**Heavy-lift camera drone for film crews**

**Who and why**
- Small aerial film crews want to fly a cinema camera and lens, not a lighter substitute.
- The product is a multirotor camera drone with a stabilised camera mount.

**Camera and shots**
- 6.8 kg on the mount, accessories included.
- Camera body about 130 × 100 × 105 mm, 270 mm long with lens; 3/8-16 and 1/4-20 threads below, two 1/4-20 above; 14.8 V, 60 W.
- Endless pan; tilt from 40° up to straight down; level horizon through 40° of bank.
- In level shots, nothing in view up to 15° above the lens axis, in any direction. Clearing the view takes at most 12 s.
- Rotor vibration must not reach the picture.
- Camera mount comes off without tools.

**Flight**
- 44.4 V from the crews' own six-cell 16 Ah packs, 193 × 77 × 66 mm, 2 kg each.
- At most 4.5 kW in hover with full payload; at least 10 minutes of hover.
- One failed motor must not bring it down.
- Survives a 2.5 g landing.
- Dry weather, dusty ground.

**Size and mass**
- At most 40 kg at take-off.
- At most 2.3 m across the turning propellers and 1 m high.
- Folds by hand, propellers on, into a 1.5 m square.

**Business**
- 60 aircraft a year.
- Selling price about 20,000 euros without camera and packs.
- The maker is a small machine shop. It does not work carbon fibre, and there is no money for moulds.

# The design

**Lift, and what one dead motor costs**

I start with mass. My budget is 20.8 kg with 5 kg of camera gear aboard. Another 1.8 kg brings the mount to its 6.8 kg, and four packs add 80 N, so about 31 kg. Without carbon the frame may come out some 3 kg heavier, so I size for 34 kg, or 333 N.

Four large rotors would be simplest, but one dead motor ends the flight. A flat ring of eight survives that and is kinder on power: within 2.3 m it could swing eight 615 mm propellers. It also needs eight arms, eight fold joints and sixteen locks. The price decides against it. I put eight motors in four coaxial pairs, on four arms, and accept more hover power.

The rotor axes stand 700 mm from the centre with 686 mm propellers, so the swept width is 2 × (700 + 343) = 2,086 mm. A pair gives 170 N, four pairs 680 N, twice the weight. If one motor stops, its arm gives about 85 N and the opposite arm must match it. The total is 85 + 85 + 170 + 170 = 510 N, still above 333 N.

**A hub from flat sheet and one tube**

At 60 a year nothing can be moulded. Two 3 mm phenolic plates, routed, stand 60 mm apart. Aluminium plates of that thickness would weigh about twice as much. Between them, twelve split clamps of milled 6061 hold the tubes, each half with a dowel into the tube.

One octagonal 6063 tube, 32 × 50 × 1.1 mm, makes the inner and outer arms, side booms and leg booms: twelve sawn pieces per aircraft. At the outer arm clamp the moment is 170 N × 0.435 m = 74 N m. With the dowel holes taken out, the section modulus is about 1,840 mm³, so the stress is 40 MPa. The alloy yields at about 170 MPa, but the holes roughly triple the stress at their edges, so fatigue there must be worked out before release.

The packs stand on their 66 mm faces at 76 mm pitch, which takes 294 mm of a 316 mm deck. Laid flat they would need 308 mm before any strap slots. Each has two straps.

**Folding without loading the lock**

An arm that folds up puts the whole lift moment, 170 N × 0.324 m = 55 N m, on its latch. I turn the pin upright instead. A 22 mm tongue lies between two cheeks, which take the lift, and the lock only resists sideways swing. Two thumb screws with cone points press the arm against its stop. They reach 4 mm into the tongue at 1.25 mm pitch, so four turns free it.

Fork and tongue are milled 7075, bonded and riveted into the tubes. The tongue turns on two stub pins rather than one through pin, which leaves a 26 × 12 mm passage for six leads. Folded sideways, the blade tips reach 329 + 343 = 672 mm from the centre lines, a 1,344 mm square.

**Legs out of the picture**

Fixed legs would stand in every sideways shot, so each leg swings up 70° from its 19° splay and ends almost level.

A 2.5 g landing puts 34 × 9.81 × 2.5 / 2 = 417 N on each skid, 138 mm outside its pivot: 57 N m. A geared servo on the pivot would take that in its teeth. I use a lead screw that pushes a hardened crosshead along slots in the side cheeks and through slotted levers. With the leg down, the lever's slot lies only 8° off the crosshead's path, so friction should wedge it, and the landing goes into the cheeks.

For lifting, an 0.8 kg leg needs at most 0.8 × 9.81 × 0.58 = 4.6 N m. The gearmotor's 0.28 N m on a 1 mm pitch, at 30 % efficiency, pushes about 530 N. The smallest effective arm is 19 mm, so 10 N m is available. The stroke is 39.7 mm; at 270 rpm that takes 8.8 s. Inductive switches report both ends.

Levers and strut sockets are 7075; struts and skids are 25 × 0.8 mm 6061 tube. Each leg unplugs from a sleeve, and its leads part at a blind-mate connector.

**Holding the camera still**

Geared drives bring backlash into the picture, so all three gimbal axes have direct-drive motors rated 0.7 N m. That holds 6.8 kg only 10 mm off balance, so every axis has a balance slide. Three like milled cups hold the motors.

The camera hangs 251 mm ahead of the roll motor: 6.8 × 9.81 × 0.251 = 17 N m, about 20 with the fork and tilt motor and 50 in a landing. I order that motor with two preloaded angular contact bearings. The beam in front of it is a milled trough with a glued lid, because a closed box resists twist.

The camera alone draws 60 / 14.8 = 4.1 A, and the pan slip ring carries 2 A a way. So the gimbal has its own two batteries, on its pan tube, and only the control link crosses the ring.

Bolted to the hub, the gimbal would take the rotors' shake directly. It stands on eight silicone dampers of 4 N/mm. Everything hung on them with full load, about 10.5 kg, sinks 10.5 × 9.81 / 32 = 3.2 mm, which gives about 9 Hz, a fifth of the rotors' hover speed. At 2.5 g the sink is 8 mm, all the travel they have. A cam-lever clamp holds the neck, and a sprung latch catches it if the lever is open.

**Current and leads**

Two packs in series, twice, give 44.4 V. Each string carries 50 A in hover and 200 A at the peak, through 250 A plugs; plus and minus plugs differ, so a pack cannot go in reversed. A distribution board feeds each speed controller through its own plug. The controllers sit inside the outer arms behind vents. The rotor supply has no fuse, since opening a single main fuse would drop the aircraft. That leaves a short circuit unprotected, and it could start a fire. Such aircraft usually fly that way and rely on insulation, so the rotor leads, which bend through the aluminium folds, run in braided polyester sleeves from plug to speed controller. The hazard stays open: a fuse for each controller, which would stop only one rotor, has to be worked out. A 12 AWG lead with thin ETFE insulation is 3 mm thick, and its sleeve makes that 4 mm. Two of them, one over the other, take 8 mm of the 12 mm passage.

**Building and servicing**

Saddles, boards and radios go on the bottom plate. Finished arms and side booms are laid in and plugged up, and the top plate closes the twelve hub clamps. Then come the deck, legs, isolator, gimbal and, last, the propellers. To change an inner arm tube, deck and top plate must come off; that is the price of a plain hub.

**Check against the brief**

The larger propellers are not yet in the model that follows, and they hold up its release, as do the questions on bank and the other open points below.

- Payload of 6.8 kg: to be tested. The axes can be balanced for it, but a 2.5 g landing uses up the damper travel, so dampers with more travel must replace these, and the roll bearings need their load worked out and a landing test. The camera fits between cage tubes 172 mm apart, all four threads have screws, and 10 minutes at 60 W take 10 of the gimbal packs' 38 Wh.
- Camera angles: met, with tilt measured from the aircraft's own level. Endless pan, 45° up and 45° of roll each way, against 40°, and 90° down. At 40° of bank only 5° up is left toward the low side, and only 50° down toward the high side. Must the full tilt hold there too? If so, the tilt stops must move; I ask the buyer.
- Clear view: met only in a level hover, at about 16° above the lens axis, seen from the middle of the lens, to the raised skid ends, the lowest things in sight. With the larger propellers the lower blade tips come lowest, at atan(269 / 975) = 15.4°, and taller motors would bring them down further, so the level view must then be checked again. In banked flight it is missed: more than about 1° of bank brings a skid end on the low side into the 15°. Curing that takes a lower camera on longer legs. The height limit leaves only 137 mm, which puts the skid ends at atan(372 / 963) = 21°, enough for about 6° of bank, and adds a third to the landing moment. So I ask the buyer: how much bank must a level shot allow? Clearing it takes 8.8 s at rated motor speed, against 12.
- Vibration: to be tested, with the larger propellers. For the same lift they turn at (686 / 813)² = 0.71 of the speed, so the dampers' 9 Hz is then over a quarter of it, not a fifth.
- Mount off without tools: met, by lever, latch knob and a hand-screwed plug.
- Supply: voltage met, 2 × 22.2 = 44.4 V from four of the crews' packs. Whether their plugs suit the hub's 8 mm poles is for the buyer to say; if not, the hub's plugs must change.
- Hover power: likely missed at the estimated 34 kg, and to be tested. At 31 kg the ideal figure over four discs is 2.8 kW, so 4.5 kW asks for 62 % overall. At 34 kg the same efficiency means 5.2 kW, which misses. The propellers must grow to 813 mm: 5.2 × 686 / 813 = 4.4 kW, still only 2,213 mm across and 1,471 mm folded. Motors to suit, and clearance from the raised legs and the camera's view, have to be worked out. Half a kilogram more at take-off would use up the 0.1 kW to spare, so the weight they add must be saved elsewhere, and a rotor pair measured on a stand.
- Hover time: to be tested. 80 % of 1,420 Wh lasts 15 minutes at 4.5 kW and 13 at 5.2 kW.
- One motor out: enough lift on paper; control to be tested.
- Landing at 2.5 g: to be tested. The weak case is one skid touching first, which doubles the moment. I estimate about 600 MPa in the crosshead, hence its hardening to 48 HRC; the sleeve's mouth could dent the thin leg boom. That pressure, the bending of the 6 mm pivot pin and the wedge's hold in grease must be worked out first.
- Dust: to be tested; the leg screw and idler bearings are sealed and the gimbal motors covered, but the greased leg screws and slots lie open and need covers.
- Take-off mass: about 34 kg by estimate against 40; to be weighed.
- Size: met, 2,086 mm across, 2,213 mm with the larger propellers, against 2,300, and 863 mm high, against 1,000.
- Folded: met, 1,344 mm square with propellers on, 1,471 mm with the larger ones, against 1,500.
- Price: not costed; parts and shop hours must be priced against the 20,000 euros. Four arms instead of eight, one section for arms and booms, flat plates and no moulds serve it, and all suit 60 a year.

design.py (build123d, millimetres) builds the pieces and their assembly, and ends with product, the parts list, where each made piece names the folder of its shop programs. Its other words: bodies: what moves as one, the first standing still; joins: how the copies of a body hold; joints: a tree, each at 0 in the pose drawn; stops: copies that meet at the end of a range; loops: pins that close a linkage; couples: gears, screws, belts and cables; cables: drawn only; order: each copy with the way it comes from, and how far; show: about six seconds of the product at work; carries: the load of its use; yearly: how many are made in a year; spec: the ratings, loads, sizes and flows of such a product; drives: what moves each axis; tools: tool points with their payload; balances: it walks, flies, swims or balances. Part 1 of 4:

FILE: design.py
"""Heavy-lift coaxial octocopter with folding arms, retracting legs and a three-axis cinema gimbal."""

import math
from collections import defaultdict
from contextlib import contextmanager
from types import SimpleNamespace as Sizes

from build123d import *


# ---------------------------------------------------------------- sizes: general
PITCH = {3: 0.5, 4: 0.7, 5: 0.8, 6: 1, 8: 1.25, 10: 1.5}  # ISO 261 coarse
CLEAR = {3: 3.4, 4: 4.5, 5: 5.5, 6: 6.6}  # ISO 273 medium
BEARINGS = {"698": (8, 19, 6), "624": (4, 13, 5), "608": (8, 22, 7), "7904": (20, 37, 9)}
HEADS = {"ISO7380": {3: (5.7, 1.65, 2), 4: (7.6, 2.2, 2.5), 5: (9.5, 2.75, 3)},
         "ISO4762": {3: (5.5, 3, 2.5), 4: (7, 4, 3), 5: (8.5, 5, 4)},
         "ISO10642": {3: (6.72, 1.86, 2)}}
NUT = Sizes(flats=8, h=4.7, insert=1.5)  # ISO 4032 and ISO 7040, M5
WASHER = Sizes(d=10, bore=5.3, h=1)  # ISO 7089, M5
RIVET = Sizes(d=3.2, hole=3.3, stations=(10, 30))  # blind rivets, from the tube's end
UNC_1_4, UNC_3_8 = (25.4 / 4, 25.4 / 20), (25.4 * 3 / 8, 25.4 / 16)  # ISO 1222 camera threads: diameter, pitch
BOND = 0.2  # glue line
FIT = 0.05  # a side, where a tube slides in or on; the cutter's offset is set to the lot of tube
PINCH = 0.5  # each half of a clamp stops this short of the middle
RUN = 0.04  # comes off a shaft that runs or slides
TIGHT = 0.01  # a bearing's seat is this much under size (N7), its journal half as much over (k5)
PRESS = 0.03  # interference of a press fit

# ---------------------------------------------------------------- sizes: hub
ARM_Z = 654
ARM_ANGLES = (45, 135, 225, 315)
LEG_ANGLES = (0, 180)
HUB = Sizes(gap=60, plate=3, arm_reach=274, boom_reach=205, tip_half=27, side=186, nose=170,
            arm_clamps=(125, 265), boom_clamps=(125, 198),
            spacers=((53, 160), (108, 160), (176, 96)))
CLAMP = Sizes(width=49, thick=7, screws=20.5, dowel=4, dowel_l=8)
RING = Sizes(length=14, wall=4, ear=6, width=57, screws=24.5)
DECK = Sizes(half_x=158, half_y=168, lift=21, posts=((140, 85), (51, 70)), side_post=(-140, 12))
SPACER_D, SPACER_THREAD = 6, 7
# Four 6S 16 Ah packs, 193 x 77 x 66, stand side by side on their narrow faces. Each has two straps, which overlap by 100
STRAP = Sizes(width=28, length=400, thick=1.5, span=70, slot=4.5, pitch=140, rear=((-114, 130), (-38, 90)))
DECK_WINDOWS = ((-132, -84, 12, 108), (-132, -76, -158, -72), (-146, -84, -64, -32), (-68, -8, -28, 62), (-68, -10, 112, 156), (-68, -18, -158, -78),
                (-137, -91, 119, 158))
STRAP_LOOPS = {"Battery strap": ((-33, 28), (-25, 54), (-7, 61), (14, 52), (22, 28), (32, 14)),
               "Front battery strap": ((-31, 15), (-12, 29), (11, 40), (31, 42), (40, 31), (37, 14))}
MAST = Sizes(y=162, d=5, length=153, foot_d=14, foot_h=19, foot_bore=8, lead_x=13, lead_hole=7)
PUCK = Sizes(d=62, h=8, stem=14, bore=10)
PLUG = Sizes(xs=(-77, -30, 30, 77), y=-171, w=15, l=30, h=17, poles=10, pin=8, screws=4, screw_y=8, lead_y=-8)
SWITCH_AT = (172, -62)
BOARD = Sizes(half_x=75, half_y=80, corner=24, thick=2.4, lift=6, posts=((64, 0), (0, 46)),
              pack_pads=((-24, -28), (-24, -72), (-12, -28), (-6, -56)), pack_hole=5.5, lanes=9.6,
              esc_r=64, esc_y=9, aux_y=72, aux_pitch=5)
XT60 = Sizes(l=15.6, w=8.1, key=2.5, wall=0.8, base=8, nose=7.5, plug=16, poles=3.6, pin=4.4, hole=4.5)
TRAY = Sizes(lift=30, thick=2)
FLIGHT = Sizes(l=76, w=44, h=16)
MODULE = Sizes(l=36, w=44, h=34, r=158, screws=14)
REGULATOR = Sizes(l=26, w=50, h=14, y=124, xs=(-34, 0, 34))

# ---------------------------------------------------------------- sizes: arms
MOTOR_R = 700
TUBE = Sizes(w=32, h=50, facet=6, r=4.2, wall=1.1, root=112)
FOLD = Sizes(r=366, inner=25, outer=27, proud=2, tongue=22, tail=18, butt=23, play=0.1, spigot=40, spigot_wall=1.5, hollow=10, web=5,
             relief=9, relief_y=10.5, relief_z=18, angle=90)
HINGE = Sizes(x=10, y=-5, pin=6, pin_l=22, bush=8, bush_l=5)
WAY = Sizes(w=26, h=12, r=4.2, side=16, power=2.1, signal=4.3, bend=21)  # cable way through the fold
TIE = Sizes(ring=6, wall=1.2, shelf=2.5, tab=8, w=3.6, thick=1)
LOCK = Sizes(x=-3, m=8, cone=60, depth=4, tip=1.8, pilot=3.3, draw=0.15, turns=4, cord=2.5, squeezed=2, seat=7.93)
KNOB = Sizes(d=28, h=5.5, stem=14, lift=3.5)
VENT = Sizes(first=451, pitch=12.3, count=14, width=3, run=5, z0=2.6, z1=8.2)
ESC = Sizes(l=70, w=16, h=30, starts=(452, 546), holes=(10, 48, 62))
STRIP = Sizes(start=494, end=620, w=16, thick=2)
END = Sizes(start=647, length=21, spigot=25, floor=4, ring=635, pin_hole=4.3, screw_x=10, slit=4.5, slit_depth=23)
CRADLE = Sizes(length=29, half=31, pad=16, seat=32, tail_w=16, z0=8, z1=16, head=26, post_x=9, post_d=10, peg=5, relief=8.5, relief_y=24.5)

# ---------------------------------------------------------------- sizes: rotors
MOTOR = Sizes(d=81, h=49.5, base=6, foot_d=70, bolt_circle=45, bolt_angle=24, vent_r=25.5, vent_w=18,
              ring_z=7, ring_bore=78, bell_z=43.5, lip=2, recess=(28, 74), slots=12, slot_r=37.5, slot_w=2.5)
STATOR = Sizes(d=72, h=15, z=17, bore=27, slots=24, gap=0.6, magnets=22, overhang=5)
SHAFT = Sizes(d=10, shoulder=13, lower=6, upper=39, end_play=0.1, collar=2, recess=22)
PROP = Sizes(hub_d=31, hub_h=8, z=65, cap=5, screws=10, relief=6, relief_r=9.5)
# radius, rise, chord, thickness, pitch angle, droop
BLADE = ((12, -1, 16, 6, 0, 0), (46, 0, 32, 5.5, 16, 0), (80, -1, 55, 5, 20, 0), (114, -1, 61, 5, 17, 0), (148, -0.5, 57, 4.5, 13.5, 0),
         (182, 0, 52, 4, 11, 0), (216, 0, 46, 3.5, 9.5, 0), (250, 0, 40, 3, 8, 0), (284, -0.5, 34, 2.5, 7, 0), (318, -1, 28, 2, 6, 0))
WINGLET = (BLADE[-1], (327, -3, 26, 2, 5, 28), (334, -9, 22, 2, 3, 48), (339, -16, 16, 1.7, 1, 56), (343, -22, 11, 1.5, 0, 56))
FOIL = (((0.5, 0), (0.5, 0.9), (0.1, 1), (-0.5, 0.08)), ((0.5, 0), (0.5, -0.6), (0.1, -0.1), (-0.5, -0.08)))  # back and belly
BLADE_ANGLES = {"upper": (135, 66, 103, 0), "lower": (135, 31, 105, 64)}

# ---------------------------------------------------------------- sizes: legs
SLEEVE = Sizes(end=276, collar=5, web=2, stud=255, r=6.2)
MATE = Sizes(w=10, h=20, flange=1.5, rim=1.5, barb=0.4, back=10, front=10, nose=8, skirt=1.2)  # the leg's connector
BOOM = Sizes(end=372, rings=(303, 365), saddle=9, lead=284)
RETRACT = Sizes(x0=291, half=79, cheek=6, inner=38, outer=76, wall=8, wall_half=14, screws=(-24, 22), dowel=3, dowel_l=8)
PIVOT = Sizes(x=332, z=578, pin=6, free=6.1, lead_in=0.5, groove=4, bush=8)
DRIVE = Sizes(rise=26, down=22, wedge=8, swing=70, boss=14, bar=11, journal=9, nut=9, nut_flange=(13, 1.5), collar=11, collar_l=7, bore=10.5,
              set_screw=2.5, wall_screws=8)
GEARMOTOR = Sizes(d=25, l=50, screws=17.5, flange=2.5, shaft=4, shaft_l=13)
LIMIT = Sizes(l=10, w=22, h=10, y=23.5, screws=4.5, setting=2)
LEG = Sizes(splay=19, offset=53, spacing=114, lever=14, foot=35, crank=9, bolt=22)
SOCKET = Sizes(d=31, floor=7, toe=9, length=44, grip=20, ear=6, ear_half=23, screws=19.2)
STRUT = Sizes(d=25, wall=0.8)
SKID = Sizes(length=584, cap_d=30, cap_l=28, cap_end=4, tee=20, tee_seat=20, relief=18)

# ---------------------------------------------------------------- sizes: payload frame and gimbal
RAIL = Sizes(x=78, d=10, wall=1, length=380, drop=29.5, hanger=7, upper=130, lower=118, screws=9)
DAMPER = Sizes(d=15, h=15, belly=19, wall=1.5, insert=4, at=((70, 102), (46, 102)), plate=4)
RELEASE = Sizes(h=20, half=26, back=27, front=31, slit=4.5, stud=24, screws=((-20, 15), (-20, -15), (7, 22)),
                key=4, key_l=10, key_z=5)
CAM = Sizes(r=7, throw=1, past=8, washer=3, width=14, barrel=8, stud=61, swing=90)
LATCH = Sizes(m=10, thread=8, body=16, pin=6, reach=13.5, stroke=5, hole=7)
LINK = Sizes(m=8, pitch=1, z=37, thread=4, flange=2, coupling=7, d=11, plug=24)  # M8 connector, IEC 61076-2-104
NECK = Sizes(d=36, flange_d=56, flange=5, bore=29, floor=8, keyway=(4.2, 2.2))
GIMBAL = Sizes(heading=304, pan_z=481, roll_z=241, back=213, bend=75, tilt_x=38, fork=125, wall=1.5, roll=45, tilt=(-45, 90))
# Pan: the fork tubes slide in their sockets. Roll: the camera slides along the cage bars.
# Tilt: its plate slides across the middle bar, and the cage slides in its carriers
TRIM = Sizes(back=2, side=7, drop=6, rearward=40, forward=15, sideways=17, fork_tail=22, fork_stop=7, fork_plug=5)
STOP = Sizes(pin=4, pin_l=14, d=7, h=7, lug=8, lug_thick=6, lug_r=47)
CUP = Sizes(d=77, bore=73, bottom=20, floor=4, rim=18, tail=32, seat=48, mouth=76, bolt=62, lead=42, cover_circle=65, spot=14)
HAUNCH = Sizes(h=14, angle=120)  # from the tube's socket to the cup's rim
TORQUER = Sizes(d=70, face=20, split=10, bore=13, circle=46, socket=12)
ROLL_PAIR = Sizes(sunk=0.5, rib=3, rib_bore=32, shoulder=25, nut=3, cap=1)  # the roll motor's bearings
SLIP_RING = Sizes(d=12.5, l=14)
COVER = Sizes(wall=2, floor=2.5, dome_d=58, dome=8.5, channel=17, back=70, front=42, near=53, far=42, top=23, button=(4, 6), bezel=1.2)
RECEIVER = Sizes(l=44, screws=20)
BEAM = Sizes(thick=20, middle=54, end=34, wall=2, tip_wall=4, floor=3, thin_floor=1.5, pad=42, pocket=108, lid=1, spigot=28, collar=8, access=7)
IDLER = Sizes(d=32, half=15, seat=18, mouth=44, bolt=31, spot=14.3, bearing_z=-9)
PACK = Sizes(l=28, w=30, h=96, x=-21, y=35, z=286, ring=(319, 357), latch=66, key=(3, 1.5))
CAGE = Sizes(half=92, pitch=24, tube=12, wall=1, top=134, bottom=-131, bar=12, bar_w=40, bars=(120, -55, -118), cap=9,
             caps=11, carrier_d=56, waist=16, screws=11, sender_y=35, bush=10)
CAMERA = Sizes(back=-122, front=6, half=48, bottom=-36, top=67, lens_z=27, screws=(-40, -65), top_screws=(-45, -70))
CAMERA_PLATE = Sizes(back=-131, front=50, w=50, nose=36, floor=4, channel=6)
POWER_BOX = Sizes(l=28, w=56, h=20, flange=2)
IMU = Sizes(l=32, w=30, h=15, x=-108)
ROD = Sizes(d=15, l=50, bore=11, floor=17, x=36, y=-35, z=-41, ear=8)  # 15 mm camera accessory rod

# ---------------------------------------------------------------- sizes that follow
HUB_FLOOR, HUB_ROOF = ARM_Z - HUB.gap / 2, ARM_Z + HUB.gap / 2
HUB_UNDER, HUB_TOP = HUB_FLOOR - HUB.plate, HUB_ROOF + HUB.plate
DECK_Z = HUB_TOP + DECK.lift
BOARD_Z = HUB_FLOOR + BOARD.lift
TRAY_Z = BOARD_Z + BOARD.thick + TRAY.lift
FOLD_HALF_W, FOLD_HALF_H = TUBE.w / 2 + FOLD.proud, TUBE.h / 2 + FOLD.proud
BUTTON_TOP = FOLD_HALF_H + KNOB.lift + KNOB.h
SLEEVE_FLOOR = HUB.boom_reach + SLEEVE.collar
ESC_SCREWS = [ESC.starts[0] + ESC.holes[1], ESC.starts[0] + ESC.holes[2], ESC.starts[1] + ESC.holes[0], ESC.starts[1] + ESC.holes[2]]
TAIL_Z = (CRADLE.z0 + CRADLE.z1) / 2
PROP_SEAT, PROP_TOP = PROP.z - PROP.hub_h / 2, PROP.z + PROP.hub_h / 2
CHEEK_IN, CHEEK_OUT, CHEEK_TOP = RETRACT.x0 - PIVOT.x, BOOM.end - PIVOT.x, HUB_UNDER - PIVOT.z
SLOT_DOWN, SLOT_UP = math.radians(DRIVE.wedge), math.radians(DRIVE.wedge + DRIVE.swing)
SLOT_OFFSET = DRIVE.rise * math.cos(SLOT_DOWN) - DRIVE.down * math.sin(SLOT_DOWN)
CROSSHEAD_DOWN, CROSSHEAD_UP = DRIVE.down, (DRIVE.rise * math.cos(SLOT_UP) - SLOT_OFFSET) / math.sin(SLOT_UP)
LEG_LENGTH = (PIVOT.z - SKID.cap_d / 2 - LEG.offset * math.sin(math.radians(LEG.splay))) / math.cos(math.radians(LEG.splay))
STRUT_LENGTH = LEG_LENGTH - LEG.foot - SOCKET.floor - SKID.tee_seat
RAIL_Z = HUB_UNDER - RAIL.drop
DAMPER_Z = RAIL_Z - RAIL.drop
GIMBAL_PLATE_Z = DAMPER_Z + DAMPER.h
NECK_LENGTH = GIMBAL_PLATE_Z - GIMBAL.pan_z - TORQUER.face
BEAM_X = TORQUER.face - GIMBAL.back
FORK_START = BEAM_X - TRIM.fork_tail
STOP_R = (BEAM.middle + STOP.d) / 2 / math.cos(math.radians(GIMBAL.roll))
CARRIER_THICK = GIMBAL.fork - TORQUER.face - CAGE.half

X, Y, Z = Vector(1, 0, 0), Vector(0, 1, 0), Vector(0, 0, 1)
CUT, KEEP = Mode.SUBTRACT, Mode.INTERSECT
STANDING = (Align.CENTER, Align.CENTER, Align.MIN)
BOTH = (1, -1)


# ================================================================ sketches and features
def polar(r, angle):
    return r * math.cos(math.radians(angle)), r * math.sin(math.radians(angle))


def turn(point, angle):
    v = Vector(*point).rotate(Axis.Z, angle)
    return v.X, v.Y


def quartered(points):
    """The points and their mirror images about both axes."""
    return sorted({(sx * x, sy * y) for x, y in points for sx in BOTH for sy in BOTH})


def opposed(points):
    """The points, and the same turned half a turn."""
    return [(s * x, s * y) for s in BOTH for x, y in points]


def bolt_circle(d, start=0):
    return [polar(d / 2, start + 90 * k) for k in range(4)]


def level(points, z):
    return [(x, y, z) for x, y in points]


def outline(*corners, r=0):
    """A polygon; a corner's third number, or else r, is its radius."""
    points = [c[:2] for c in corners]
    area = sum(a[0] * b[1] - b[0] * a[1] for a, b in zip(points, points[1:] + points[:1]))
    with BuildSketch() as sketch:
        Polygon(*(points if area > 0 else points[::-1]), align=None)
        for corner in corners:
            if radius := corner[2] if len(corner) > 2 else r:
                fillet(sketch.vertices().sort_by_distance((*corner[:2], 0))[0], radius)
    return sketch.sketch


def symmetric(*right, r=0):
    """An outline from its right half."""
    return outline(*right, *[(-c[0], *c[1:]) for c in right[::-1]], r=r)


def oblong(u0, u1, v0, v1, r=0):
    return outline((u0, v0), (u1, v0), (u1, v1), (u0, v1), r=r)


def discs(d, *centres):
    with BuildSketch() as sketch:
        with Locations(*(centres or [(0, 0)])):
            Circle(d / 2)
    return sketch.sketch


def slots(width, *spans):
    """Round-ended slots, each from centre to centre."""
    with BuildSketch() as sketch:
        for a, b in spans:
            with Locations(((a[0] + b[0]) / 2, (a[1] + b[1]) / 2)):
                SlotCenterToCenter(math.dist(a, b), width, rotation=math.degrees(math.atan2(b[1] - a[1], b[0] - a[0])))
    return sketch.sketch


def octagon(grow=0, r=None):
    """The section of the arm tubes, grown or shrunk all round."""
    w, h, facet = TUBE.w / 2 + grow, TUBE.h / 2 + grow, TUBE.facet + grow * (2 - math.sqrt(2))
    return symmetric((w - facet, -h), (w, facet - h), (w, h - facet), (w - facet, h), r=TUBE.r + grow if r is None else r)


def along(axis, sketch, start, end, mode=Mode.ADD):
    """Extrudes a sketch from start to end on X (drawn in y, z), Y (x, z) or Z (x, y)."""
    low, high = sorted((start, end))
    plane = Plane.YZ.offset(low) if axis == X else Plane.XZ.offset(-high) if axis == Y else Plane.XY.offset(low)
    extrude(plane * sketch, amount=high - low, dir=plane.z_dir, mode=mode)


def turned(*profile, mode=Mode.ADD):
    """Revolves a profile of (diameter, z) about Z."""
    revolve(Plane.XZ * outline(*[(d / 2, z) for d, z in profile]), Axis.Z, mode=mode)


def drill(points, way, d, depth):
    with Locations(*[Plane(point, z_dir=way).location for point in points]):
        Cylinder(d / 2, depth, align=STANDING, mode=CUT)


def countersink(points, way, d, hole, angle=90):
    with Locations(*[Plane(point, z_dir=way).location for point in points]):
        Cone(d / 2, hole / 2, (d - hole) / 2 / math.tan(math.radians(angle / 2)), align=STANDING, mode=CUT)


def tap(points, way, m, depth):
    """Blind threads, drilled three pitches deeper."""
    drill(points, way, m, depth)
    drill(points, way, m - PITCH[m], depth + 3 * PITCH[m])


def bearing_seat(name):
    """Diameter and width of the seat for an ISO 15 ball bearing."""
    _, outside, width = BEARINGS[name]
    return outside - TIGHT, width


def tube(d, bore, length):
    with BuildPart() as part:
        Cylinder(d / 2, length, align=STANDING)
        Hole(bore / 2)
    return part.part


def rod(d, low, high):
    with BuildPart() as part:
        along(Z, discs(d), low, high)
    return part.part


def arm_tube(start, end):
    along(X, octagon(), start, end)
    along(X, octagon(-TUBE.wall), start, end, CUT)


def spigot(start, end, floor, gap=BOND, r=WAY.r):
    """A hollow plug for the arm tube, open at end."""
    along(X, octagon(-TUBE.wall - gap), start, end)
    along(X, octagon(-TUBE.wall - gap - FOLD.spigot_wall, r), floor, end, CUT)


def rivet_places(mouth, way):
    return [mouth + way * x for x in RIVET.stations]


def rivet_holes(mouth, way):
    drill([(x, 0, -TUBE.h / 2) for x in rivet_places(mouth, way)], Z, RIVET.hole, TUBE.h)


# ================================================================ hub
CLAMP_STATIONS = [(a, r) for a in ARM_ANGLES for r in HUB.arm_clamps] + [(a, r) for a in LEG_ANGLES for r in HUB.boom_clamps]
CLAMP_SCREWS = [turn((r, s * CLAMP.screws), a) for a, r in CLAMP_STATIONS for s in BOTH]
SPACERS, BOARD_POSTS = quartered(HUB.spacers), quartered(BOARD.posts)
DECK_POSTS = quartered(DECK.posts) + opposed([DECK.side_post])
STRAPS = opposed([(x, y - back) for x, y in STRAP.rear for back in (0, STRAP.pitch)])
UPPER_HANGER_SCREWS = quartered([(RAIL.x + s * RAIL.screws, RAIL.upper) for s in BOTH])
LOWER_HANGER_SCREWS = quartered([(RAIL.x + s * RAIL.screws, RAIL.lower) for s in BOTH])
RADIO_ANGLES, RETRACT_CONTROLLER_ANGLE = (22.5, 157.5, 202.5), -22.5
MODULE_SCREWS = [turn((MODULE.r, s * MODULE.screws), a) for a in (*RADIO_ANGLES, RETRACT_CONTROLLER_ANGLE) for s in BOTH]
REGULATOR_SCREWS = [(x, REGULATOR.y + s * MODULE.screws) for x in REGULATOR.xs for s in BOTH]
PACK_POLES = [x - s * PLUG.poles for x in PLUG.xs for s in BOTH]  # plus and minus by turns
PLUG_SCREWS = [(x + s * PLUG.screws, PLUG.y + PLUG.screw_y) for x in PACK_POLES for s in BOTH]


def hub_plate():
    """What both hub plates share: the outline, windows along the arms, and holes for clamps and spacers."""
    (ax, ay), (bx, by) = turn((HUB.arm_reach, -HUB.tip_half), 45), turn((HUB.arm_reach, HUB.tip_half), 45)
    quarter = [(HUB.boom_reach, HUB.tip_half), (HUB.side, HUB.tip_half + HUB.boom_reach - HUB.side),
               (HUB.side, ay - ax + HUB.side), (ax, ay), (bx, by), (bx - by + HUB.nose, HUB.nose)]
    along(Z, symmetric(*[(x, -y) for x, y in quarter[::-1]], *quarter, r=5), 0, HUB.plate)
    inner, outer = HUB.arm_clamps
    along(Z, slots(44, *[(polar(inner + 45, a), polar(outer - 32, a)) for a in ARM_ANGLES]), 0, HUB.plate, CUT)
    for x, y in quartered([(110, 46)]):
        along(Z, oblong(x - 18, x + 18, y - 15, y + 15, 10), 0, HUB.plate, CUT)
    drill(level(CLAMP_SCREWS + SPACERS, 0), Z, CLEAR[3], HUB.plate)


def make_bottom_plate():
    with BuildPart() as part:
        hub_plate()
        along(Z, oblong(-50, 50, -34, 34, 20), 0, HUB.plate, CUT)
        along(Z, oblong(-48, 48, -146, -60, 12), 0, HUB.plate, CUT)
        along(Z, oblong(-48, 48, 60, 94, 12), 0, HUB.plate, CUT)
        along(Z, slots(16, *[((-35, y), (35, y)) for y in (REGULATOR.y, REGULATOR.y + 2 * MODULE.screws)]), 0, HUB.plate, CUT)
        along(Z, slots(28, *[((s * 150, 0), (s * 174, 0)) for s in BOTH]), 0, HUB.plate, CUT)
        drill(level(BOARD_POSTS + UPPER_HANGER_SCREWS + MODULE_SCREWS + REGULATOR_SCREWS, 0), Z, CLEAR[3], HUB.plate)
    return part.part


def make_top_plate():
    with BuildPart() as part:
        hub_plate()
        along(Z, oblong(-80, 80, -54, 54, 30), 0, HUB.plate, CUT)
        for s in BOTH:
            window = [(x, s * y) for x, y in ((55, 90), (55, 118), (85, 118), (85, 146))]
            along(Z, symmetric(*window, r=13), 0, HUB.plate, CUT)
        drill(level(DECK_POSTS + PLUG_SCREWS + [(0, MAST.y)], 0), Z, CLEAR[3], HUB.plate)
        drill([(*SWITCH_AT, 0)], Z, 12, HUB.plate)
        drill([(MAST.lead_x, MAST.y - 2, 0)], Z, MAST.lead_hole, HUB.plate)
    return part.part


def make_battery_deck():
    head = HEADS["ISO10642"][3][0]
    with BuildPart() as part:
        along(Z, oblong(-DECK.half_x, DECK.half_x, -DECK.half_y, DECK.half_y, 10), 0, HUB.plate)
        ends = [(x + s * (STRAP.span + STRAP.slot - STRAP.thick) / 2, y) for x, y in STRAPS for s in BOTH]
        along(Z, slots(STRAP.slot, *[((x, y - STRAP.width / 2), (x, y + STRAP.width / 2)) for x, y in ends]), 0, HUB.plate, CUT)
        for window in DECK_WINDOWS:
            for s in BOTH:
                along(Z, oblong(*(s * v for v in window), 10), 0, HUB.plate, CUT)
        drill([(MAST.lead_x, MAST.y - 2, 0)], Z, MAST.lead_hole, HUB.plate)
        drill(level(DECK_POSTS, 0), Z, CLEAR[3], HUB.plate)
        countersink(level(DECK_POSTS, HUB.plate), -Z, head, CLEAR[3])  # the packs lie on these screws
        drill([(0, MAST.y, 0)], Z, CLEAR[5], HUB.plate)
    return part.part


def clamp_half(width, length):
    along(X, oblong(-width / 2, width / 2, PINCH, HUB.gap / 2, 1), -length / 2, length / 2)
    along(X, octagon(), -length / 2, length / 2, CUT)


def saddle(width, length, screws):
    with BuildPart() as part:
        clamp_half(width, length)
        tap([(0, s * screws, PINCH) for s in BOTH], Z, 3, 8)
        tap([(0, s * screws, HUB.gap / 2) for s in BOTH], -Z, 3, 8)
    return part.part


def dowel_seat():
    """A dowel in the crown of each half places the tube and takes the pull along it."""
    drill([(0, 0, 0)], Z, CLAMP.dowel - PRESS, HUB.gap / 2)


def dowel_holes(stations):
    drill([(x, 0, -TUBE.h / 2) for x in stations], Z, CLAMP.dowel + 2 * FIT, TUBE.h)


def make_hub_saddle():
    with BuildPart() as part:
        add(saddle(CLAMP.width, CLAMP.thick, CLAMP.screws))
        dowel_seat()
    return part.part


def make_hub_clamp_cap():
    with BuildPart() as part:
        clamp_half(CLAMP.width, CLAMP.thick)
        drill([(0, s * CLAMP.screws, 0) for s in BOTH], Z, CLEAR[3], HUB.gap / 2)
        dowel_seat()
    return part.part


def spacer(length):
    with BuildPart() as part:
        Cylinder(SPACER_D / 2, length, align=STANDING)
        tap([(0, 0, 0)], Z, 3, SPACER_THREAD)
        tap([(0, 0, length)], -Z, 3, SPACER_THREAD)
    return part.part


def make_hub_spacer():
    return spacer(HUB.gap)


def make_deck_standoff():
    return spacer(DECK.lift)


def make_mast_foot():
    with BuildPart() as part:
        turned((0, 0), (MAST.foot_d, 0), (MAST.foot_d, 4), (9, 9), (9, MAST.foot_h), (0, MAST.foot_h))
        drill([(0, 0, MAST.foot_h)], -Z, MAST.d + BOND, MAST.foot_bore)
        tap([(0, 0, 0)], Z, 3, 6)
    return part.part


def make_mast():
    with BuildPart() as part:
        Cylinder(MAST.d / 2, MAST.length, align=STANDING)
    return part.part


PACK_PADS = [*BOARD.pack_pads, *[(-x, y) for x, y in BOARD.pack_pads[::-1]]]
ESC_PADS = [turn((BOARD.esc_r, side * BOARD.esc_y - s * XT60.poles), a) for a in ARM_ANGLES for side in BOTH for s in BOTH]  # minus, plus
AUX_PADS = [(x / 2 + s * BOARD.aux_pitch / 2, BOARD.aux_y) for x in REGULATOR.xs for s in (-1, 1)]
SENSE_PLUG = (-68, 14)
BOARD_CORNERS = [(BOARD.half_x - BOARD.corner, -BOARD.half_y), (BOARD.half_x, BOARD.corner - BOARD.half_y),
                 (BOARD.half_x, BOARD.half_y - BOARD.corner), (BOARD.half_x - BOARD.corner, BOARD.half_y)]


def make_distribution_board():
    with BuildPart() as part:
        along(Z, symmetric(*BOARD_CORNERS), 0, BOARD.thick)
        for places, d in ((BOARD_POSTS, 3.2), (PACK_PADS, BOARD.pack_hole), (ESC_PADS, XT60.hole)):
            drill(level(places, 0), Z, d, BOARD.thick)
    return part.part


def make_controller_tray():
    (x, _), (_, y) = BOARD.posts
    with BuildPart() as part:
        along(Z, symmetric((8, -y - 6), (x + 6, -8), (x + 6, 8), (8, y + 6), r=5), 0, TRAY.thick)
        along(Z, oblong(-26, 26, -12, 12, 8), 0, TRAY.thick, CUT)
        drill(level(BOARD_POSTS, 0), Z, CLEAR[3], TRAY.thick)
    return part.part


# ================================================================ arms
def make_inner_arm_tube():
    with BuildPart() as part:
        arm_tube(TUBE.root, FOLD.r - FOLD.inner)
        dowel_holes(HUB.arm_clamps)
        rivet_holes(FOLD.r - FOLD.inner, -1)
    return part.part


def chevron(x):
    return [((x, s * VENT.z0), (x - VENT.run, s * VENT.z1)) for s in BOTH]


def make_outer_arm_tube():
    with BuildPart() as part:
        arm_tube(FOLD.r + FOLD.outer, END.start)
        rivet_holes(FOLD.r + FOLD.outer, 1)
        vents = [span for k in range(VENT.count) for span in chevron(VENT.first + k * VENT.pitch)]
        along(Y, slots(VENT.width, *vents), -TUBE.w, TUBE.w, CUT)
        drill([(x, 0, -TUBE.h / 2) for x in ESC_SCREWS], Z, CLEAR[3], TUBE.wall)
        drill([(END.ring, 0, 0)], -Z, END.pin_hole, TUBE.h)
    return part.part


def make_heat_sink_strip():
    with BuildPart() as part:
        along(Z, oblong(STRIP.start, STRIP.end, -STRIP.w / 2, STRIP.w / 2, 3), 0, STRIP.thick)
        drill([(x, 0, 0) for x in ESC_SCREWS], Z, CLEAR[3], STRIP.thick)
    return part.part


CONE_SLOPE = 2 * math.tan(math.radians(LOCK.cone / 2))
DOG_TIP = FOLD.tongue / 2 - LOCK.depth
DOG_THREAD = (DOG_TIP + (LOCK.m - LOCK.tip) / CONE_SLOPE, FOLD_HALF_H + LOCK.squeezed)
DOG_SEAT = LOCK.tip + LOCK.depth * CONE_SLOPE + 2 * LOCK.draw
DOG_TURNS = math.ceil((FOLD_HALF_H - DOG_THREAD[0]) / PITCH[LOCK.m]) + 1  # until it is off its thread


def dog_seats():
    """One for the open arm and one for the folded. Each lies short of its dog, whose cone so wedges the arm against its stop."""
    arm = (LOCK.x - HINGE.x, -HINGE.y)
    short = math.degrees(LOCK.draw / math.hypot(*arm))
    return [(HINGE.x + x, HINGE.y + y) for x, y in (turn(arm, -short), turn(arm, FOLD.angle + short))]


def make_fold_fork():
    gap, w = (FOLD.tongue + FOLD.play) / 2, FOLD_HALF_W
    with BuildPart() as part:
        along(X, octagon(FOLD.proud, 2), -FOLD.inner, FOLD.butt)
        along(Z, outline((-FOLD.inner, w), (FOLD.butt, w), (FOLD.butt, -w, w + HINGE.y + 1), (-FOLD.inner, -w)), -FOLD_HALF_H, FOLD_HALF_H, KEEP)
        along(X, oblong(-TUBE.w, TUBE.w, -gap, gap), -FOLD.tail - PINCH, FOLD.butt, CUT)
        spigot(-FOLD.inner, -FOLD.inner - FOLD.spigot, -FOLD.hollow, r=SLEEVE.r)
        rivet_holes(-FOLD.inner, -1)
        along(X, discs(FOLD.relief, *[(FOLD.relief_y, s * FOLD.relief_z) for s in BOTH]), -FOLD.hollow, FOLD.butt, CUT)
        drill([(HINGE.x, HINGE.y, FOLD_HALF_H)], -Z, HINGE.pin - PRESS, 2 * FOLD_HALF_H)
        drill([(LOCK.x, 0, FOLD_HALF_H)], -Z, LOCK.m, 2 * FOLD_HALF_H)
    return part.part


def make_fold_tongue():
    """Its flange butts on the fork's end when open and on its side when folded. It turns on two stub pins, so the
    leads run down its middle and bend freely through the side window."""
    half, w = FOLD.tongue / 2, FOLD_HALF_W
    with BuildPart() as part:
        along(X, octagon(FOLD.proud, 2), FOLD.butt, FOLD.outer)
        along(Z, outline((FOLD.outer, w), (-FOLD.tail, w), (-FOLD.tail, -w, w + HINGE.y), (FOLD.outer, -w)), -half, half)
        spigot(FOLD.outer, FOLD.outer + FOLD.spigot, FOLD.butt + FOLD.web)
        rivet_holes(FOLD.outer, 1)
        along(X, oblong(-WAY.w / 2, WAY.w / 2, -WAY.h / 2, WAY.h / 2, WAY.r), -FOLD.tail, FOLD.butt + FOLD.web, CUT)
        along(X, oblong(-w, 0, -WAY.h / 2, WAY.h / 2), -FOLD.tail, WAY.side, CUT)
        drill([(HINGE.x, HINGE.y, half)], -Z, HINGE.bush, FOLD.tongue)
        drill(level(dog_seats(), half), -Z, LOCK.pilot, FOLD.tongue)
        for s in BOTH:
            countersink(level(dog_seats(), s * half), -Z * s, DOG_SEAT, LOCK.pilot, LOCK.cone)
    return part.part


LOOM_W, LOOM_H = WAY.signal + 1, WAY.power + 2  # half sizes of an arm's six leads


def make_cable_clamp():
    """Sits in the mouth of the inner tube. The leads are tied to its tab, and their plugs pass its window."""
    shelf, inside = -LOOM_H - TIE.shelf, TUBE.w / 2 - TUBE.wall - BOND
    with BuildPart() as part:
        along(X, octagon(-TUBE.wall - BOND) - octagon(-TUBE.wall - BOND - TIE.wall), 0, TIE.ring)
        along(X, oblong(-inside, inside, shelf, -LOOM_H), 0, TIE.ring)
        along(X, oblong(-LOOM_W, LOOM_W, shelf, -LOOM_H), -TIE.tab, 0)
        along(X, oblong(-LOOM_W - 2, LOOM_W + 2, shelf, -LOOM_H), -TIE.tab, 2 - TIE.tab)
    return part.part


def make_lock_dog():
    with BuildPart() as part:
        turned((0, DOG_TIP), (LOCK.tip, DOG_TIP), (LOCK.m, DOG_THREAD[0]), (LOCK.m, BUTTON_TOP - 0.5), (LOCK.m - 1, BUTTON_TOP), (0, BUTTON_TOP))
    return part.part


def knob(stem, bore):
    """Its rim is knurled."""
    with BuildPart() as part:
        top = stem + KNOB.h
        turned((bore, 0), (KNOB.stem, 0), (KNOB.stem, stem), (KNOB.d - 1, stem), (KNOB.d, stem + 0.5), (KNOB.d, top - 1), (KNOB.d - 2, top), (bore, top))
    return part.part


def make_lock_button():
    return knob(KNOB.lift - LOCK.squeezed, LOCK.seat)


def make_thumb_nut():
    return knob(KNOB.lift, 6)


def make_arm_end_plug():
    """A slit parts its head into two jaws, which the cross screws draw onto the cradles' tails."""
    half = CRADLE.tail_w / 2
    with BuildPart() as part:
        along(X, octagon(1, 2), 0, END.length)
        spigot(0, -END.spigot, END.floor, FIT)
        drill([(END.ring - END.start, 0, 0)], -Z, END.pin_hole, TUBE.h)
        along(X, oblong(-half, half, -CRADLE.z1, CRADLE.z1, 3.2), 0, END.length, CUT)
        along(X, oblong(-WAY.w / 2, WAY.w / 2, -WAY.h / 2, WAY.h / 2, WAY.r), 0, END.length, CUT)
        along(X, oblong(-END.slit / 2, END.slit / 2, -TUBE.h, TUBE.h), END.length - END.slit_depth, END.length, CUT)
        drill([(END.screw_x, -TUBE.w, s * TAIL_Z) for s in BOTH], Y, CLEAR[4], 2 * TUBE.w)
    return part.part


def ring_half(hole):
    w, h = TUBE.w / 2 + RING.wall, TUBE.h / 2 + RING.wall + 1
    with BuildPart() as part:
        along(X, symmetric((RING.width / 2, PINCH), (RING.width / 2, RING.ear, 1), (w, RING.ear, 1.6), (w, h - 9, 2), (w - 9, h, 2)),
              -RING.length / 2, RING.length / 2)
        along(X, octagon(), -RING.length / 2, RING.length / 2, CUT)
        drill([(0, s * RING.screws, 0) for s in BOTH], Z, hole, RING.ear)
    return part.part


def make_ring_cap():
    return ring_half(CLEAR[3])


def make_ring_base():
    """A set screw through its crown pins tube and end plug together."""
    with BuildPart() as part:
        add(ring_half(3))
        drill([(0, 0, 0)], Z, 4, TUBE.h)
    return part.part


MOTOR_SCREWS = quartered([polar(MOTOR.bolt_circle / 2, 90 - MOTOR.bolt_angle)])


def make_motor_cradle():
    """One V of the X-shaped mount; its tail sits in the arm end plug."""
    half, tail, c = CRADLE.length / 2, (CRADLE.tail_w - 2 * RUN) / 2, CRADLE
    with BuildPart() as part:
        along(X, symmetric((c.tail_w / 2 + 1, c.z0, 2), (20, 17, 12), (c.half, c.head + 1, 3), (c.half, c.seat), (c.pad, c.seat),
                           (c.pad, 22, 6), (7, c.z1, 6)), -half, half)
        along(X, symmetric((tail, c.z0), (tail, c.z1, 3.5)), END.start + 2 - MOTOR_R, -half)
        drill(level(MOTOR_SCREWS, 0), Z, 8, c.head)
        drill(level(MOTOR_SCREWS, 0), Z, CLEAR[4], c.seat)
        drill([(0, s * c.relief_y, 0) for s in BOTH], Z, c.relief, c.seat)
        drill([(c.post_x, 0, 0)], Z, c.peg, c.seat)
        drill([(END.start + END.screw_x - MOTOR_R, -tail, TAIL_Z)], Y, 4, 2 * tail)
    return part.part


def make_cradle_post():
    peg, tip = CRADLE.peg - RUN, CRADLE.z1 - 1
    with BuildPart() as part:
        turned((0, 0), (CRADLE.post_d, 0), (CRADLE.post_d, CRADLE.z0), (peg, CRADLE.z0), (peg, tip - 0.5), (peg - 1, tip), (0, tip))
        mirror(about=Plane.XY)
    return part.part


# ================================================================ rotors; z = 0 is the motor's seat
def vents(count, sweep, r=MOTOR.vent_r, width=MOTOR.vent_w):
    with BuildSketch() as sketch:
        for k in range(count):
            middle = 360 / count * k
            SlotArc(Edge.make_circle(r, start_angle=middle - sweep, end_angle=middle + sweep), width)
    return sketch.sketch


def make_motor_base():
    bore, step = SHAFT.d + RUN, STATOR.bore + 3
    with BuildPart() as part:
        turned((SHAFT.recess, 0), (MOTOR.foot_d, 0), (MOTOR.d, 4), (MOTOR.d, MOTOR.base), (step, MOTOR.base), (step, STATOR.z),
               (STATOR.bore, STATOR.z), (STATOR.bore, SHAFT.upper), (bore, SHAFT.upper), (bore, SHAFT.lower), (SHAFT.recess, SHAFT.lower))
        along(Z, vents(2, 32), 0, MOTOR.base, CUT)
        along(Z, vents(MOTOR.slots, 7, MOTOR.slot_r, MOTOR.slot_w), 0, MOTOR.base, CUT)
        drill(level(MOTOR_SCREWS, 0), Z, 4, MOTOR.base)
    return part.part


PROP_SCREWS = [(0, s * PROP.screws) for s in BOTH]
SHAFT_HIGH = PROP_TOP - 0.5


def make_motor_bell():
    rim = MOTOR.bell_z + MOTOR.lip
    with BuildPart() as part:
        turned((SHAFT.d, MOTOR.bell_z), (MOTOR.ring_bore, MOTOR.bell_z), (MOTOR.ring_bore, rim), (MOTOR.d, rim),
               (MOTOR.d, MOTOR.h - 2), (MOTOR.d - 6, MOTOR.h), (SHAFT.d, MOTOR.h))
        along(Z, vents(5, 9), MOTOR.bell_z, MOTOR.h, CUT)
        along(Z, discs(MOTOR.recess[1]) - discs(MOTOR.recess[0]), MOTOR.bell_z, rim + 0.5, CUT)
        drill(level(PROP_SCREWS, MOTOR.h), -Z, 3, MOTOR.h - MOTOR.bell_z)
    return part.part


def make_motor_shaft():
    low = SHAFT.lower - SHAFT.end_play
    with BuildPart() as part:
        along(Z, discs(SHAFT.d - RUN), MOTOR.h, SHAFT_HIGH)
        chamfer(part.edges().sort_by(Axis.Z)[-1], 0.5)
        along(Z, discs(SHAFT.d), low, MOTOR.h)
        along(Z, discs(SHAFT.shoulder), low - SHAFT.collar, low)
        along(Z, discs(SHAFT.shoulder), SHAFT.upper, MOTOR.bell_z)
        tap([(0, 0, SHAFT_HIGH)], -Z, 5, 10)
    return part.part


def make_propeller_adapter():
    with BuildPart() as part:
        turned((SHAFT.d, MOTOR.h), (PROP.hub_d - 3, MOTOR.h), (PROP.hub_d - 3, PROP_SEAT - 5), (PROP.hub_d, PROP_SEAT - 3),
               (PROP.hub_d, PROP_SEAT), (SHAFT.d, PROP_SEAT))
        drill(level(PROP_SCREWS, MOTOR.h), Z, CLEAR[3], PROP_SEAT - MOTOR.h)
        drill(level(quartered([polar(PROP.relief_r, 30)]), MOTOR.h), Z, PROP.relief, PROP_SEAT - MOTOR.h)
    return part.part


def make_propeller_cap():
    with BuildPart() as part:
        turned((CLEAR[5], 0), (PROP.hub_d, 0), (PROP.hub_d, PROP.cap - 2), (PROP.hub_d - 4, PROP.cap), (CLEAR[5], PROP.cap))
        drill(level(PROP_SCREWS, 0), Z, CLEAR[3], PROP.cap)
    return part.part


def aerofoil(stations, hand):
    sections = []
    for r, rise, chord, thick, pitch, droop in stations:
        place = Pos(r, 0, rise) * Rot(0, droop, 0) * Rot(hand * pitch, 0, 0)
        back, belly = ([(place * Pos(0, hand * u * chord, v * thick)).position for u, v in side] for side in FOIL)
        sections.append(Wire([Edge.make_bezier(*back), Edge.make_line(back[-1], belly[-1]), Edge.make_bezier(*belly[::-1])]))
    return Solid.make_loft(sections)


def make_propeller(hand):
    """hand 1 lifts when it turns anticlockwise, seen from above."""
    with BuildPart() as part:
        Cylinder(PROP.hub_d / 2, PROP.hub_h)
        with PolarLocations(0, 2):
            add([aerofoil(BLADE, hand), aerofoil(WINGLET, hand)])
        Hole(SHAFT.d / 2)
        drill(level(PROP_SCREWS, -PROP.hub_h / 2), Z, CLEAR[3], PROP.hub_h)
    return part.part


def make_stator_stack():
    with BuildPart() as part:
        with BuildSketch(Plane.XY.offset(STATOR.z)):
            Circle(22)
            with PolarLocations(29, STATOR.slots):
                Rectangle(16, 3)
            Circle(STATOR.d / 2, mode=KEEP)
            Circle(STATOR.bore / 2, mode=CUT)
        extrude(amount=STATOR.h)
    return part.part


def make_stator_winding():
    with BuildPart() as part:
        low, high = STATOR.z - STATOR.overhang, STATOR.z + STATOR.h + STATOR.overhang
        turned((46, low), (STATOR.d - 4, low), (STATOR.d - 4, high), (46, high))
        with BuildSketch(Plane.XY.offset(STATOR.z)):
            with PolarLocations(29, STATOR.slots):
                Rectangle(16, 3)
        extrude(amount=STATOR.h, mode=CUT)
    return part.part


def make_magnet_ring():
    inside = STATOR.d / 2 + STATOR.gap
    with BuildPart() as part:
        top = MOTOR.bell_z + MOTOR.lip
        turned((MOTOR.ring_bore, MOTOR.ring_z), (MOTOR.d, MOTOR.ring_z), (MOTOR.d, top), (MOTOR.ring_bore, top))
        with BuildSketch(Plane.XY.offset(STATOR.z)):
            with PolarLocations(inside + 1.5, STATOR.magnets):
                Rectangle(3, 8)
        extrude(amount=STATOR.h)
    return part.part


# ================================================================ legs; the retract's origin is its pivot
def make_side_boom():
    with BuildPart() as part:
        arm_tube(TUBE.root, HUB.boom_reach)
        dowel_holes(HUB.boom_clamps)
    return part.part


def make_leg_boom():
    with BuildPart() as part:
        arm_tube(SLEEVE_FLOOR, BOOM.end)
        drill([(SLEEVE.stud, 0, -TUBE.h / 2)], Z, CLEAR[6], TUBE.h)
        drill([(BOOM.lead, 0, -TUBE.h / 2)], Z, 12, TUBE.wall)
    return part.part


def mate_section(grow=0):
    """The section of the leg's connector and of its panel holes."""
    half = (MATE.h - MATE.w) / 2
    return slots(MATE.w + 2 * grow, ((0, -half), (0, half)))


def sleeve_bore():
    """It bears on all eight faces of the leg boom; a groove clears each of the tube's corners."""
    bore = octagon(FIT)
    corners = bore.edges().filter_by(GeomType.CIRCLE)
    with BuildSketch() as sketch:
        add(bore)
        with Locations(*[arc @ 0.5 + (arc.arc_center - arc @ 0.5).normalized() * SLEEVE.r for arc in corners]):
            Circle(SLEEVE.r)
    return sketch.sketch


def make_boom_sleeve():
    """Its spigot runs on through the hub's outer clamp, whose dowels pin it to the side boom."""
    with BuildPart() as part:
        along(X, octagon(FOLD.proud, 2), HUB.boom_reach, SLEEVE.end)
        along(X, octagon(FOLD.proud + 3, 2), HUB.boom_reach, SLEEVE_FLOOR)
        along(X, sleeve_bore(), SLEEVE_FLOOR, SLEEVE.end, CUT)
        spigot(HUB.boom_reach, HUB.boom_reach - FOLD.spigot, SLEEVE_FLOOR - SLEEVE.web)
        along(X, mate_section(BOND), HUB.boom_reach, SLEEVE_FLOOR, CUT)
        dowel_holes(HUB.boom_clamps[1:])
        drill([(SLEEVE.stud, 0, -FOLD_HALF_H)], Z, CLEAR[6], 2 * FOLD_HALF_H)
    return part.part


BULKHEAD_X = SLEEVE_FLOOR + MATE.front + MATE.flange


def make_leg_bulkhead():
    """Carries the leg's plug, which finds its socket as the boom goes home in the sleeve."""
    with BuildPart() as part:
        along(X, octagon(-TUBE.wall - BOND), SLEEVE_FLOOR, BULKHEAD_X + SLEEVE.web)
        along(X, octagon(-TUBE.wall - BOND - MATE.skirt), SLEEVE_FLOOR, BULKHEAD_X, CUT)
        along(X, mate_section(BOND), BULKHEAD_X, BULKHEAD_X + SLEEVE.web, CUT)
    return part.part


def make_boom_saddle():
    return saddle(RING.width, BOOM.saddle, RING.screws)


SADDLE_SCREWS = [(x - PIVOT.x, s * RING.screws) for x in BOOM.rings for s in BOTH]
CHEEK_SCREWS = {y: [(x, s * y) for x in RETRACT.screws for s in BOTH] for y in (RETRACT.inner, RETRACT.outer)}
CHEEK_DOWELS = [(0, s * y) for y in CHEEK_SCREWS for s in BOTH]  # they line up the four pivot bores
LIMIT_PLACES = [(CROSSHEAD_DOWN - 1, LIMIT.y), (CROSSHEAD_UP + 1, -LIMIT.y)]
LIMIT_SCREWS = [(x, y + s * LIMIT.screws) for x, y in LIMIT_PLACES for s in BOTH]
WALL_SCREWS = [(x, DRIVE.rise + s * DRIVE.wall_screws) for x in (CHEEK_IN + RETRACT.wall / 2, CHEEK_OUT - RETRACT.wall / 2) for s in BOTH]


def make_retract_plate(reamed=True):
    with BuildPart() as part:
        along(Z, oblong(CHEEK_IN, CHEEK_OUT, -RETRACT.half - 2, RETRACT.half + 2, 2), 0, HUB.plate)
        for y in (LEG.spacing / 2, -LEG.spacing / 2):
            along(Z, oblong(-18, 18, y - 13, y + 13, 5), 0, HUB.plate, CUT)
        along(Z, slots(CLEAR[3], *[((x - LIMIT.setting, y), (x + LIMIT.setting, y)) for x, y in LIMIT_SCREWS]), 0, HUB.plate, CUT)
        along(Z, slots(20, ((2, -22), (2, 22))), 0, HUB.plate, CUT)
        drill(level(SADDLE_SCREWS + sum(CHEEK_SCREWS.values(), []), 0), Z, CLEAR[3], HUB.plate)
        if reamed:
            drill(level(CHEEK_DOWELS, 0), Z, RETRACT.dowel + 2 * TIGHT, HUB.plate)
    return part.part


def cheek(bore):
    half = RETRACT.cheek / 2
    along(Y, outline((CHEEK_IN, CHEEK_TOP), (CHEEK_IN, 10, 4), (-30, 2, 6), (-30, -14, 4), (4, -14, 6), (10, -26, 4), (22, -26, 4),
                     (26, -8, 6), (CHEEK_OUT, 2, 4), (CHEEK_OUT, CHEEK_TOP)), -half, half)
    drill([(0, -half, 0)], Y, bore, RETRACT.cheek)
    countersink([(0, half, 0)], -Y, bore + 2 * PIVOT.lead_in, bore)
    drill([(0, 0, CHEEK_TOP)], -Z, RETRACT.dowel - 2 * TIGHT, RETRACT.dowel_l - 2)
    tap([(x, 0, CHEEK_TOP) for x in RETRACT.screws], -Z, 3, 8)


def make_outer_cheek():
    with BuildPart() as part:
        cheek(PIVOT.free)
        for s in BOTH:
            along(Y, oblong(CHEEK_IN + 6, CHEEK_OUT - 5, 10, CHEEK_TOP - 12, 5), s, s * RETRACT.cheek / 2, CUT)
    return part.part


def make_inner_cheek():
    half = RETRACT.cheek / 2
    with BuildPart() as part:
        cheek(PIVOT.pin)
        along(Y, slots(DRIVE.journal, ((CROSSHEAD_UP, DRIVE.rise), (CROSSHEAD_DOWN, DRIVE.rise))), -half, half, CUT)
        along(Y, slots(13, ((-17, -3), (-19, 11)), ((17, -3), (21, 11))), -half, half, CUT)
        drill([(x, -half, z) for x, z in WALL_SCREWS], Y, CLEAR[3], RETRACT.cheek)
    return part.part


def retract_wall(bearing, passage):
    """A wall between the inner cheeks, x = 0 to its thickness, with a bearing seat on the +x side."""
    half = RETRACT.inner - RETRACT.cheek / 2
    seat, width = bearing_seat(bearing)
    along(X, oblong(-half, half, -RETRACT.wall_half, RETRACT.wall_half - 1, 1), 0, RETRACT.wall)
    drill([(0, 0, 0)], X, passage, RETRACT.wall)
    drill([(RETRACT.wall, 0, 0)], -X, seat, width)
    for side in BOTH:
        tap([(RETRACT.wall / 2, side * half, s * DRIVE.wall_screws) for s in BOTH], -side * Y, 3, 8)


def make_motor_wall():
    with BuildPart() as part:
        retract_wall("698", 15)
        drill([(0, s * GEARMOTOR.screws, 0) for s in BOTH], X, 3, RETRACT.wall)
    return part.part


def make_thrust_wall():
    with BuildPart() as part:
        retract_wall("624", 10)
        along(X, slots(12, *[((s * 16.5, -4.5), (s * 16.5, 3.5)) for s in BOTH]), 0, RETRACT.wall, CUT)
    return part.part


# along the lead screw, from the pivot: its collar's back, the thread's start and the thread's end
SCREW_COLLAR = CHEEK_IN + RETRACT.wall
SCREW_THREAD = (SCREW_COLLAR + DRIVE.collar_l + 2, CHEEK_OUT - RETRACT.wall)
SCREW_ENDS = (SCREW_COLLAR - BEARINGS["698"][2], SCREW_THREAD[1] + BEARINGS["624"][2])

def make_lead_screw():
    (start, end), (low, high), neck = SCREW_THREAD, SCREW_ENDS, SCREW_COLLAR + DRIVE.collar_l
    journal, tip = (BEARINGS[name][0] + TIGHT / 2 for name in ("698", "624"))
    with BuildPart() as part:
        turned((0, low), (7, low), (journal, low + 0.5), (journal, SCREW_COLLAR), (DRIVE.collar, SCREW_COLLAR), (DRIVE.collar, neck), (4.6, neck),
               (4.6, start), (6, start), (6, end - 0.5), (5, end), (tip, end), (tip, high - 0.4), (3.2, high), (0, high))
        drill([(0, 0, low)], Z, GEARMOTOR.shaft, DRIVE.bore)
        drill([(0, 0, low)], Z, GEARMOTOR.shaft - 0.2, DRIVE.bore + 0.7)
        drill([(-DRIVE.collar / 2, 0, SCREW_COLLAR + DRIVE.set_screw)], X, 3, DRIVE.collar / 2)
    return part.part


CROSSHEAD_JOURNAL = (DRIVE.journal - 2 * RUN, RETRACT.inner - RETRACT.cheek / 2 - 0.2, (LEG.spacing + LEG.lever) / 2)  # diameter, from, to


def make_crosshead(stock=0):
    """Hardened and ground. Its journals, their slots and the lead screw run in molybdenum disulphide grease."""
    d, bar, end = CROSSHEAD_JOURNAL
    with BuildPart() as part:
        turned((0, 0), (DRIVE.boss, 0), (DRIVE.boss, DRIVE.boss / 2), (DRIVE.bar, DRIVE.boss / 2), (DRIVE.bar, bar), (d + 2 * stock, bar),
               (d + 2 * stock, end - 0.5 - stock), (d - 1, end), (0, end))
        mirror(about=Plane.XY)
        drill([(-DRIVE.boss / 2, 0, 0)], X, DRIVE.nut - 2 * stock, DRIVE.boss)
    return part.part


def make_crosshead_nut():
    half, d, (flange, thick) = DRIVE.boss / 2, DRIVE.nut + PRESS, DRIVE.nut_flange
    with BuildPart() as part:
        turned((6, -half), (d - 1, -half), (d, 0.5 - half), (d, half), (flange, half), (flange, half + thick), (6, half + thick))
    return part.part


LEVER_BOLTS = (-LEG.offset, LEG.bolt - LEG.offset)


def make_leg_lever():
    """The strut lies along -z. With the leg down the slot lies within the friction angle of the crosshead's
    guide, so a landing wedges the crosshead against the cheeks and spares the screw."""
    half, e = LEG.lever / 2, SLOT_OFFSET
    near, far = (math.sqrt(DRIVE.rise ** 2 + x ** 2 - e ** 2) + spare for x, spare in ((0, -0.5), (CROSSHEAD_DOWN, 0.5)))
    crank = lambda u, v, *radius: (*turn((u, v), DRIVE.wedge - LEG.splay), *radius)
    with BuildPart() as part:
        along(Y, outline((LEVER_BOLTS[0] - 7, -LEG.foot), (LEVER_BOLTS[1] + 9, -LEG.foot), (-4, -14, 10), crank(10, -6, 10),
                         crank(far + LEG.crank, e - 6, 8), crank(far + LEG.crank, e + LEG.crank, 8.5), crank(near - 6, e + LEG.crank, 8.5),
                         (-35, -19, 8), (LEVER_BOLTS[0] - 7, -21, 4)), -half, half)
        along(Y, slots(DRIVE.journal, (crank(near, e), crank(far, e))), -half, half, CUT)
        along(Y, slots(8, ((-21, -19), (-12, -9))), -half, half, CUT)
        drill([(0, -half, 0)], Y, PIVOT.bush, LEG.lever)
        tap([(x, 0, -LEG.foot) for x in LEVER_BOLTS], Z, 5, 9)
    return part.part


def make_pivot_bush():
    """Pressed in, its bore closes by 0.05, which leaves 0.09 on the pin."""
    flange = (RETRACT.outer - RETRACT.inner - RETRACT.cheek - LEG.lever) / 2 - 0.15
    shank = PIVOT.bush + 0.05
    with BuildPart() as part:
        turned((PIVOT.free, -6.5), (shank - 0.8, -6.5), (shank, -6), (shank, 0), (14, 0), (14, flange), (PIVOT.free + 1, flange), (PIVOT.free, flange - 0.5))
    return part.part


CLIP_GROOVE = RETRACT.half + 0.2


def make_pivot_pin():
    d, groove = PIVOT.pin - RUN, CLIP_GROOVE
    with BuildPart() as part:
        turned((0, 0), (d, 0), (d, groove), (PIVOT.groove, groove), (PIVOT.groove, groove + 0.8), (d, groove + 0.8),  # DIN 6799 groove
               (d, groove + 2.5), (d - 1, groove + 3), (0, groove + 3))
        mirror(about=Plane.XY)
    return part.part


def strut_clamp(start, end, bore=STRUT.d):
    """Half a clamp for the strut, on the +x side, with its two ears."""
    with BuildSketch() as section:
        Circle(SOCKET.d / 2)
        Rectangle(2 * SOCKET.ear, 2 * SOCKET.ear_half)
        fillet([v for v in section.vertices() if math.isclose(v.X, SOCKET.ear) and abs(v.Y) < SOCKET.screws], 3.1)
        add(oblong(PINCH, SOCKET.d, -SOCKET.d, SOCKET.d), mode=KEEP)
        Circle(bore / 2, mode=CUT)
    along(Z, section.sketch, start, end)
    return [(0, s * SOCKET.screws, (start + end) / 2) for s in BOTH]


def make_strut_clamp_cap():
    with BuildPart() as part:
        drill(strut_clamp(0, SOCKET.grip), X, CLEAR[3], SOCKET.ear)
    return part.part


def make_strut_socket():
    mouth = SOCKET.length - SOCKET.grip
    with BuildPart() as part:
        along(Z, discs(SOCKET.d), 0, mouth)
        with BuildSketch() as flange:
            Circle(SOCKET.d / 2)
            add(slots(LEG.lever, ((0, 0), (LEG.bolt, 0))))
            fillet(flange.vertices().filter_by_position(Axis.X, 5, SOCKET.d / 2 - 0.5), 7)
        extrude(amount=SOCKET.toe)
        drill([(0, 0, mouth)], -Z, STRUT.d + 2 * FIT, mouth - SOCKET.floor)
        drill([(0, 0, mouth)], -Z, 11, mouth - SOCKET.floor + 2)
        drill(strut_clamp(mouth, SOCKET.length, STRUT.d + 2 * FIT), X, 3, SOCKET.ear)
        drill([(0, 0, 0), (LEG.bolt, 0, 0)], Z, CLEAR[5], SOCKET.toe)
    return part.part
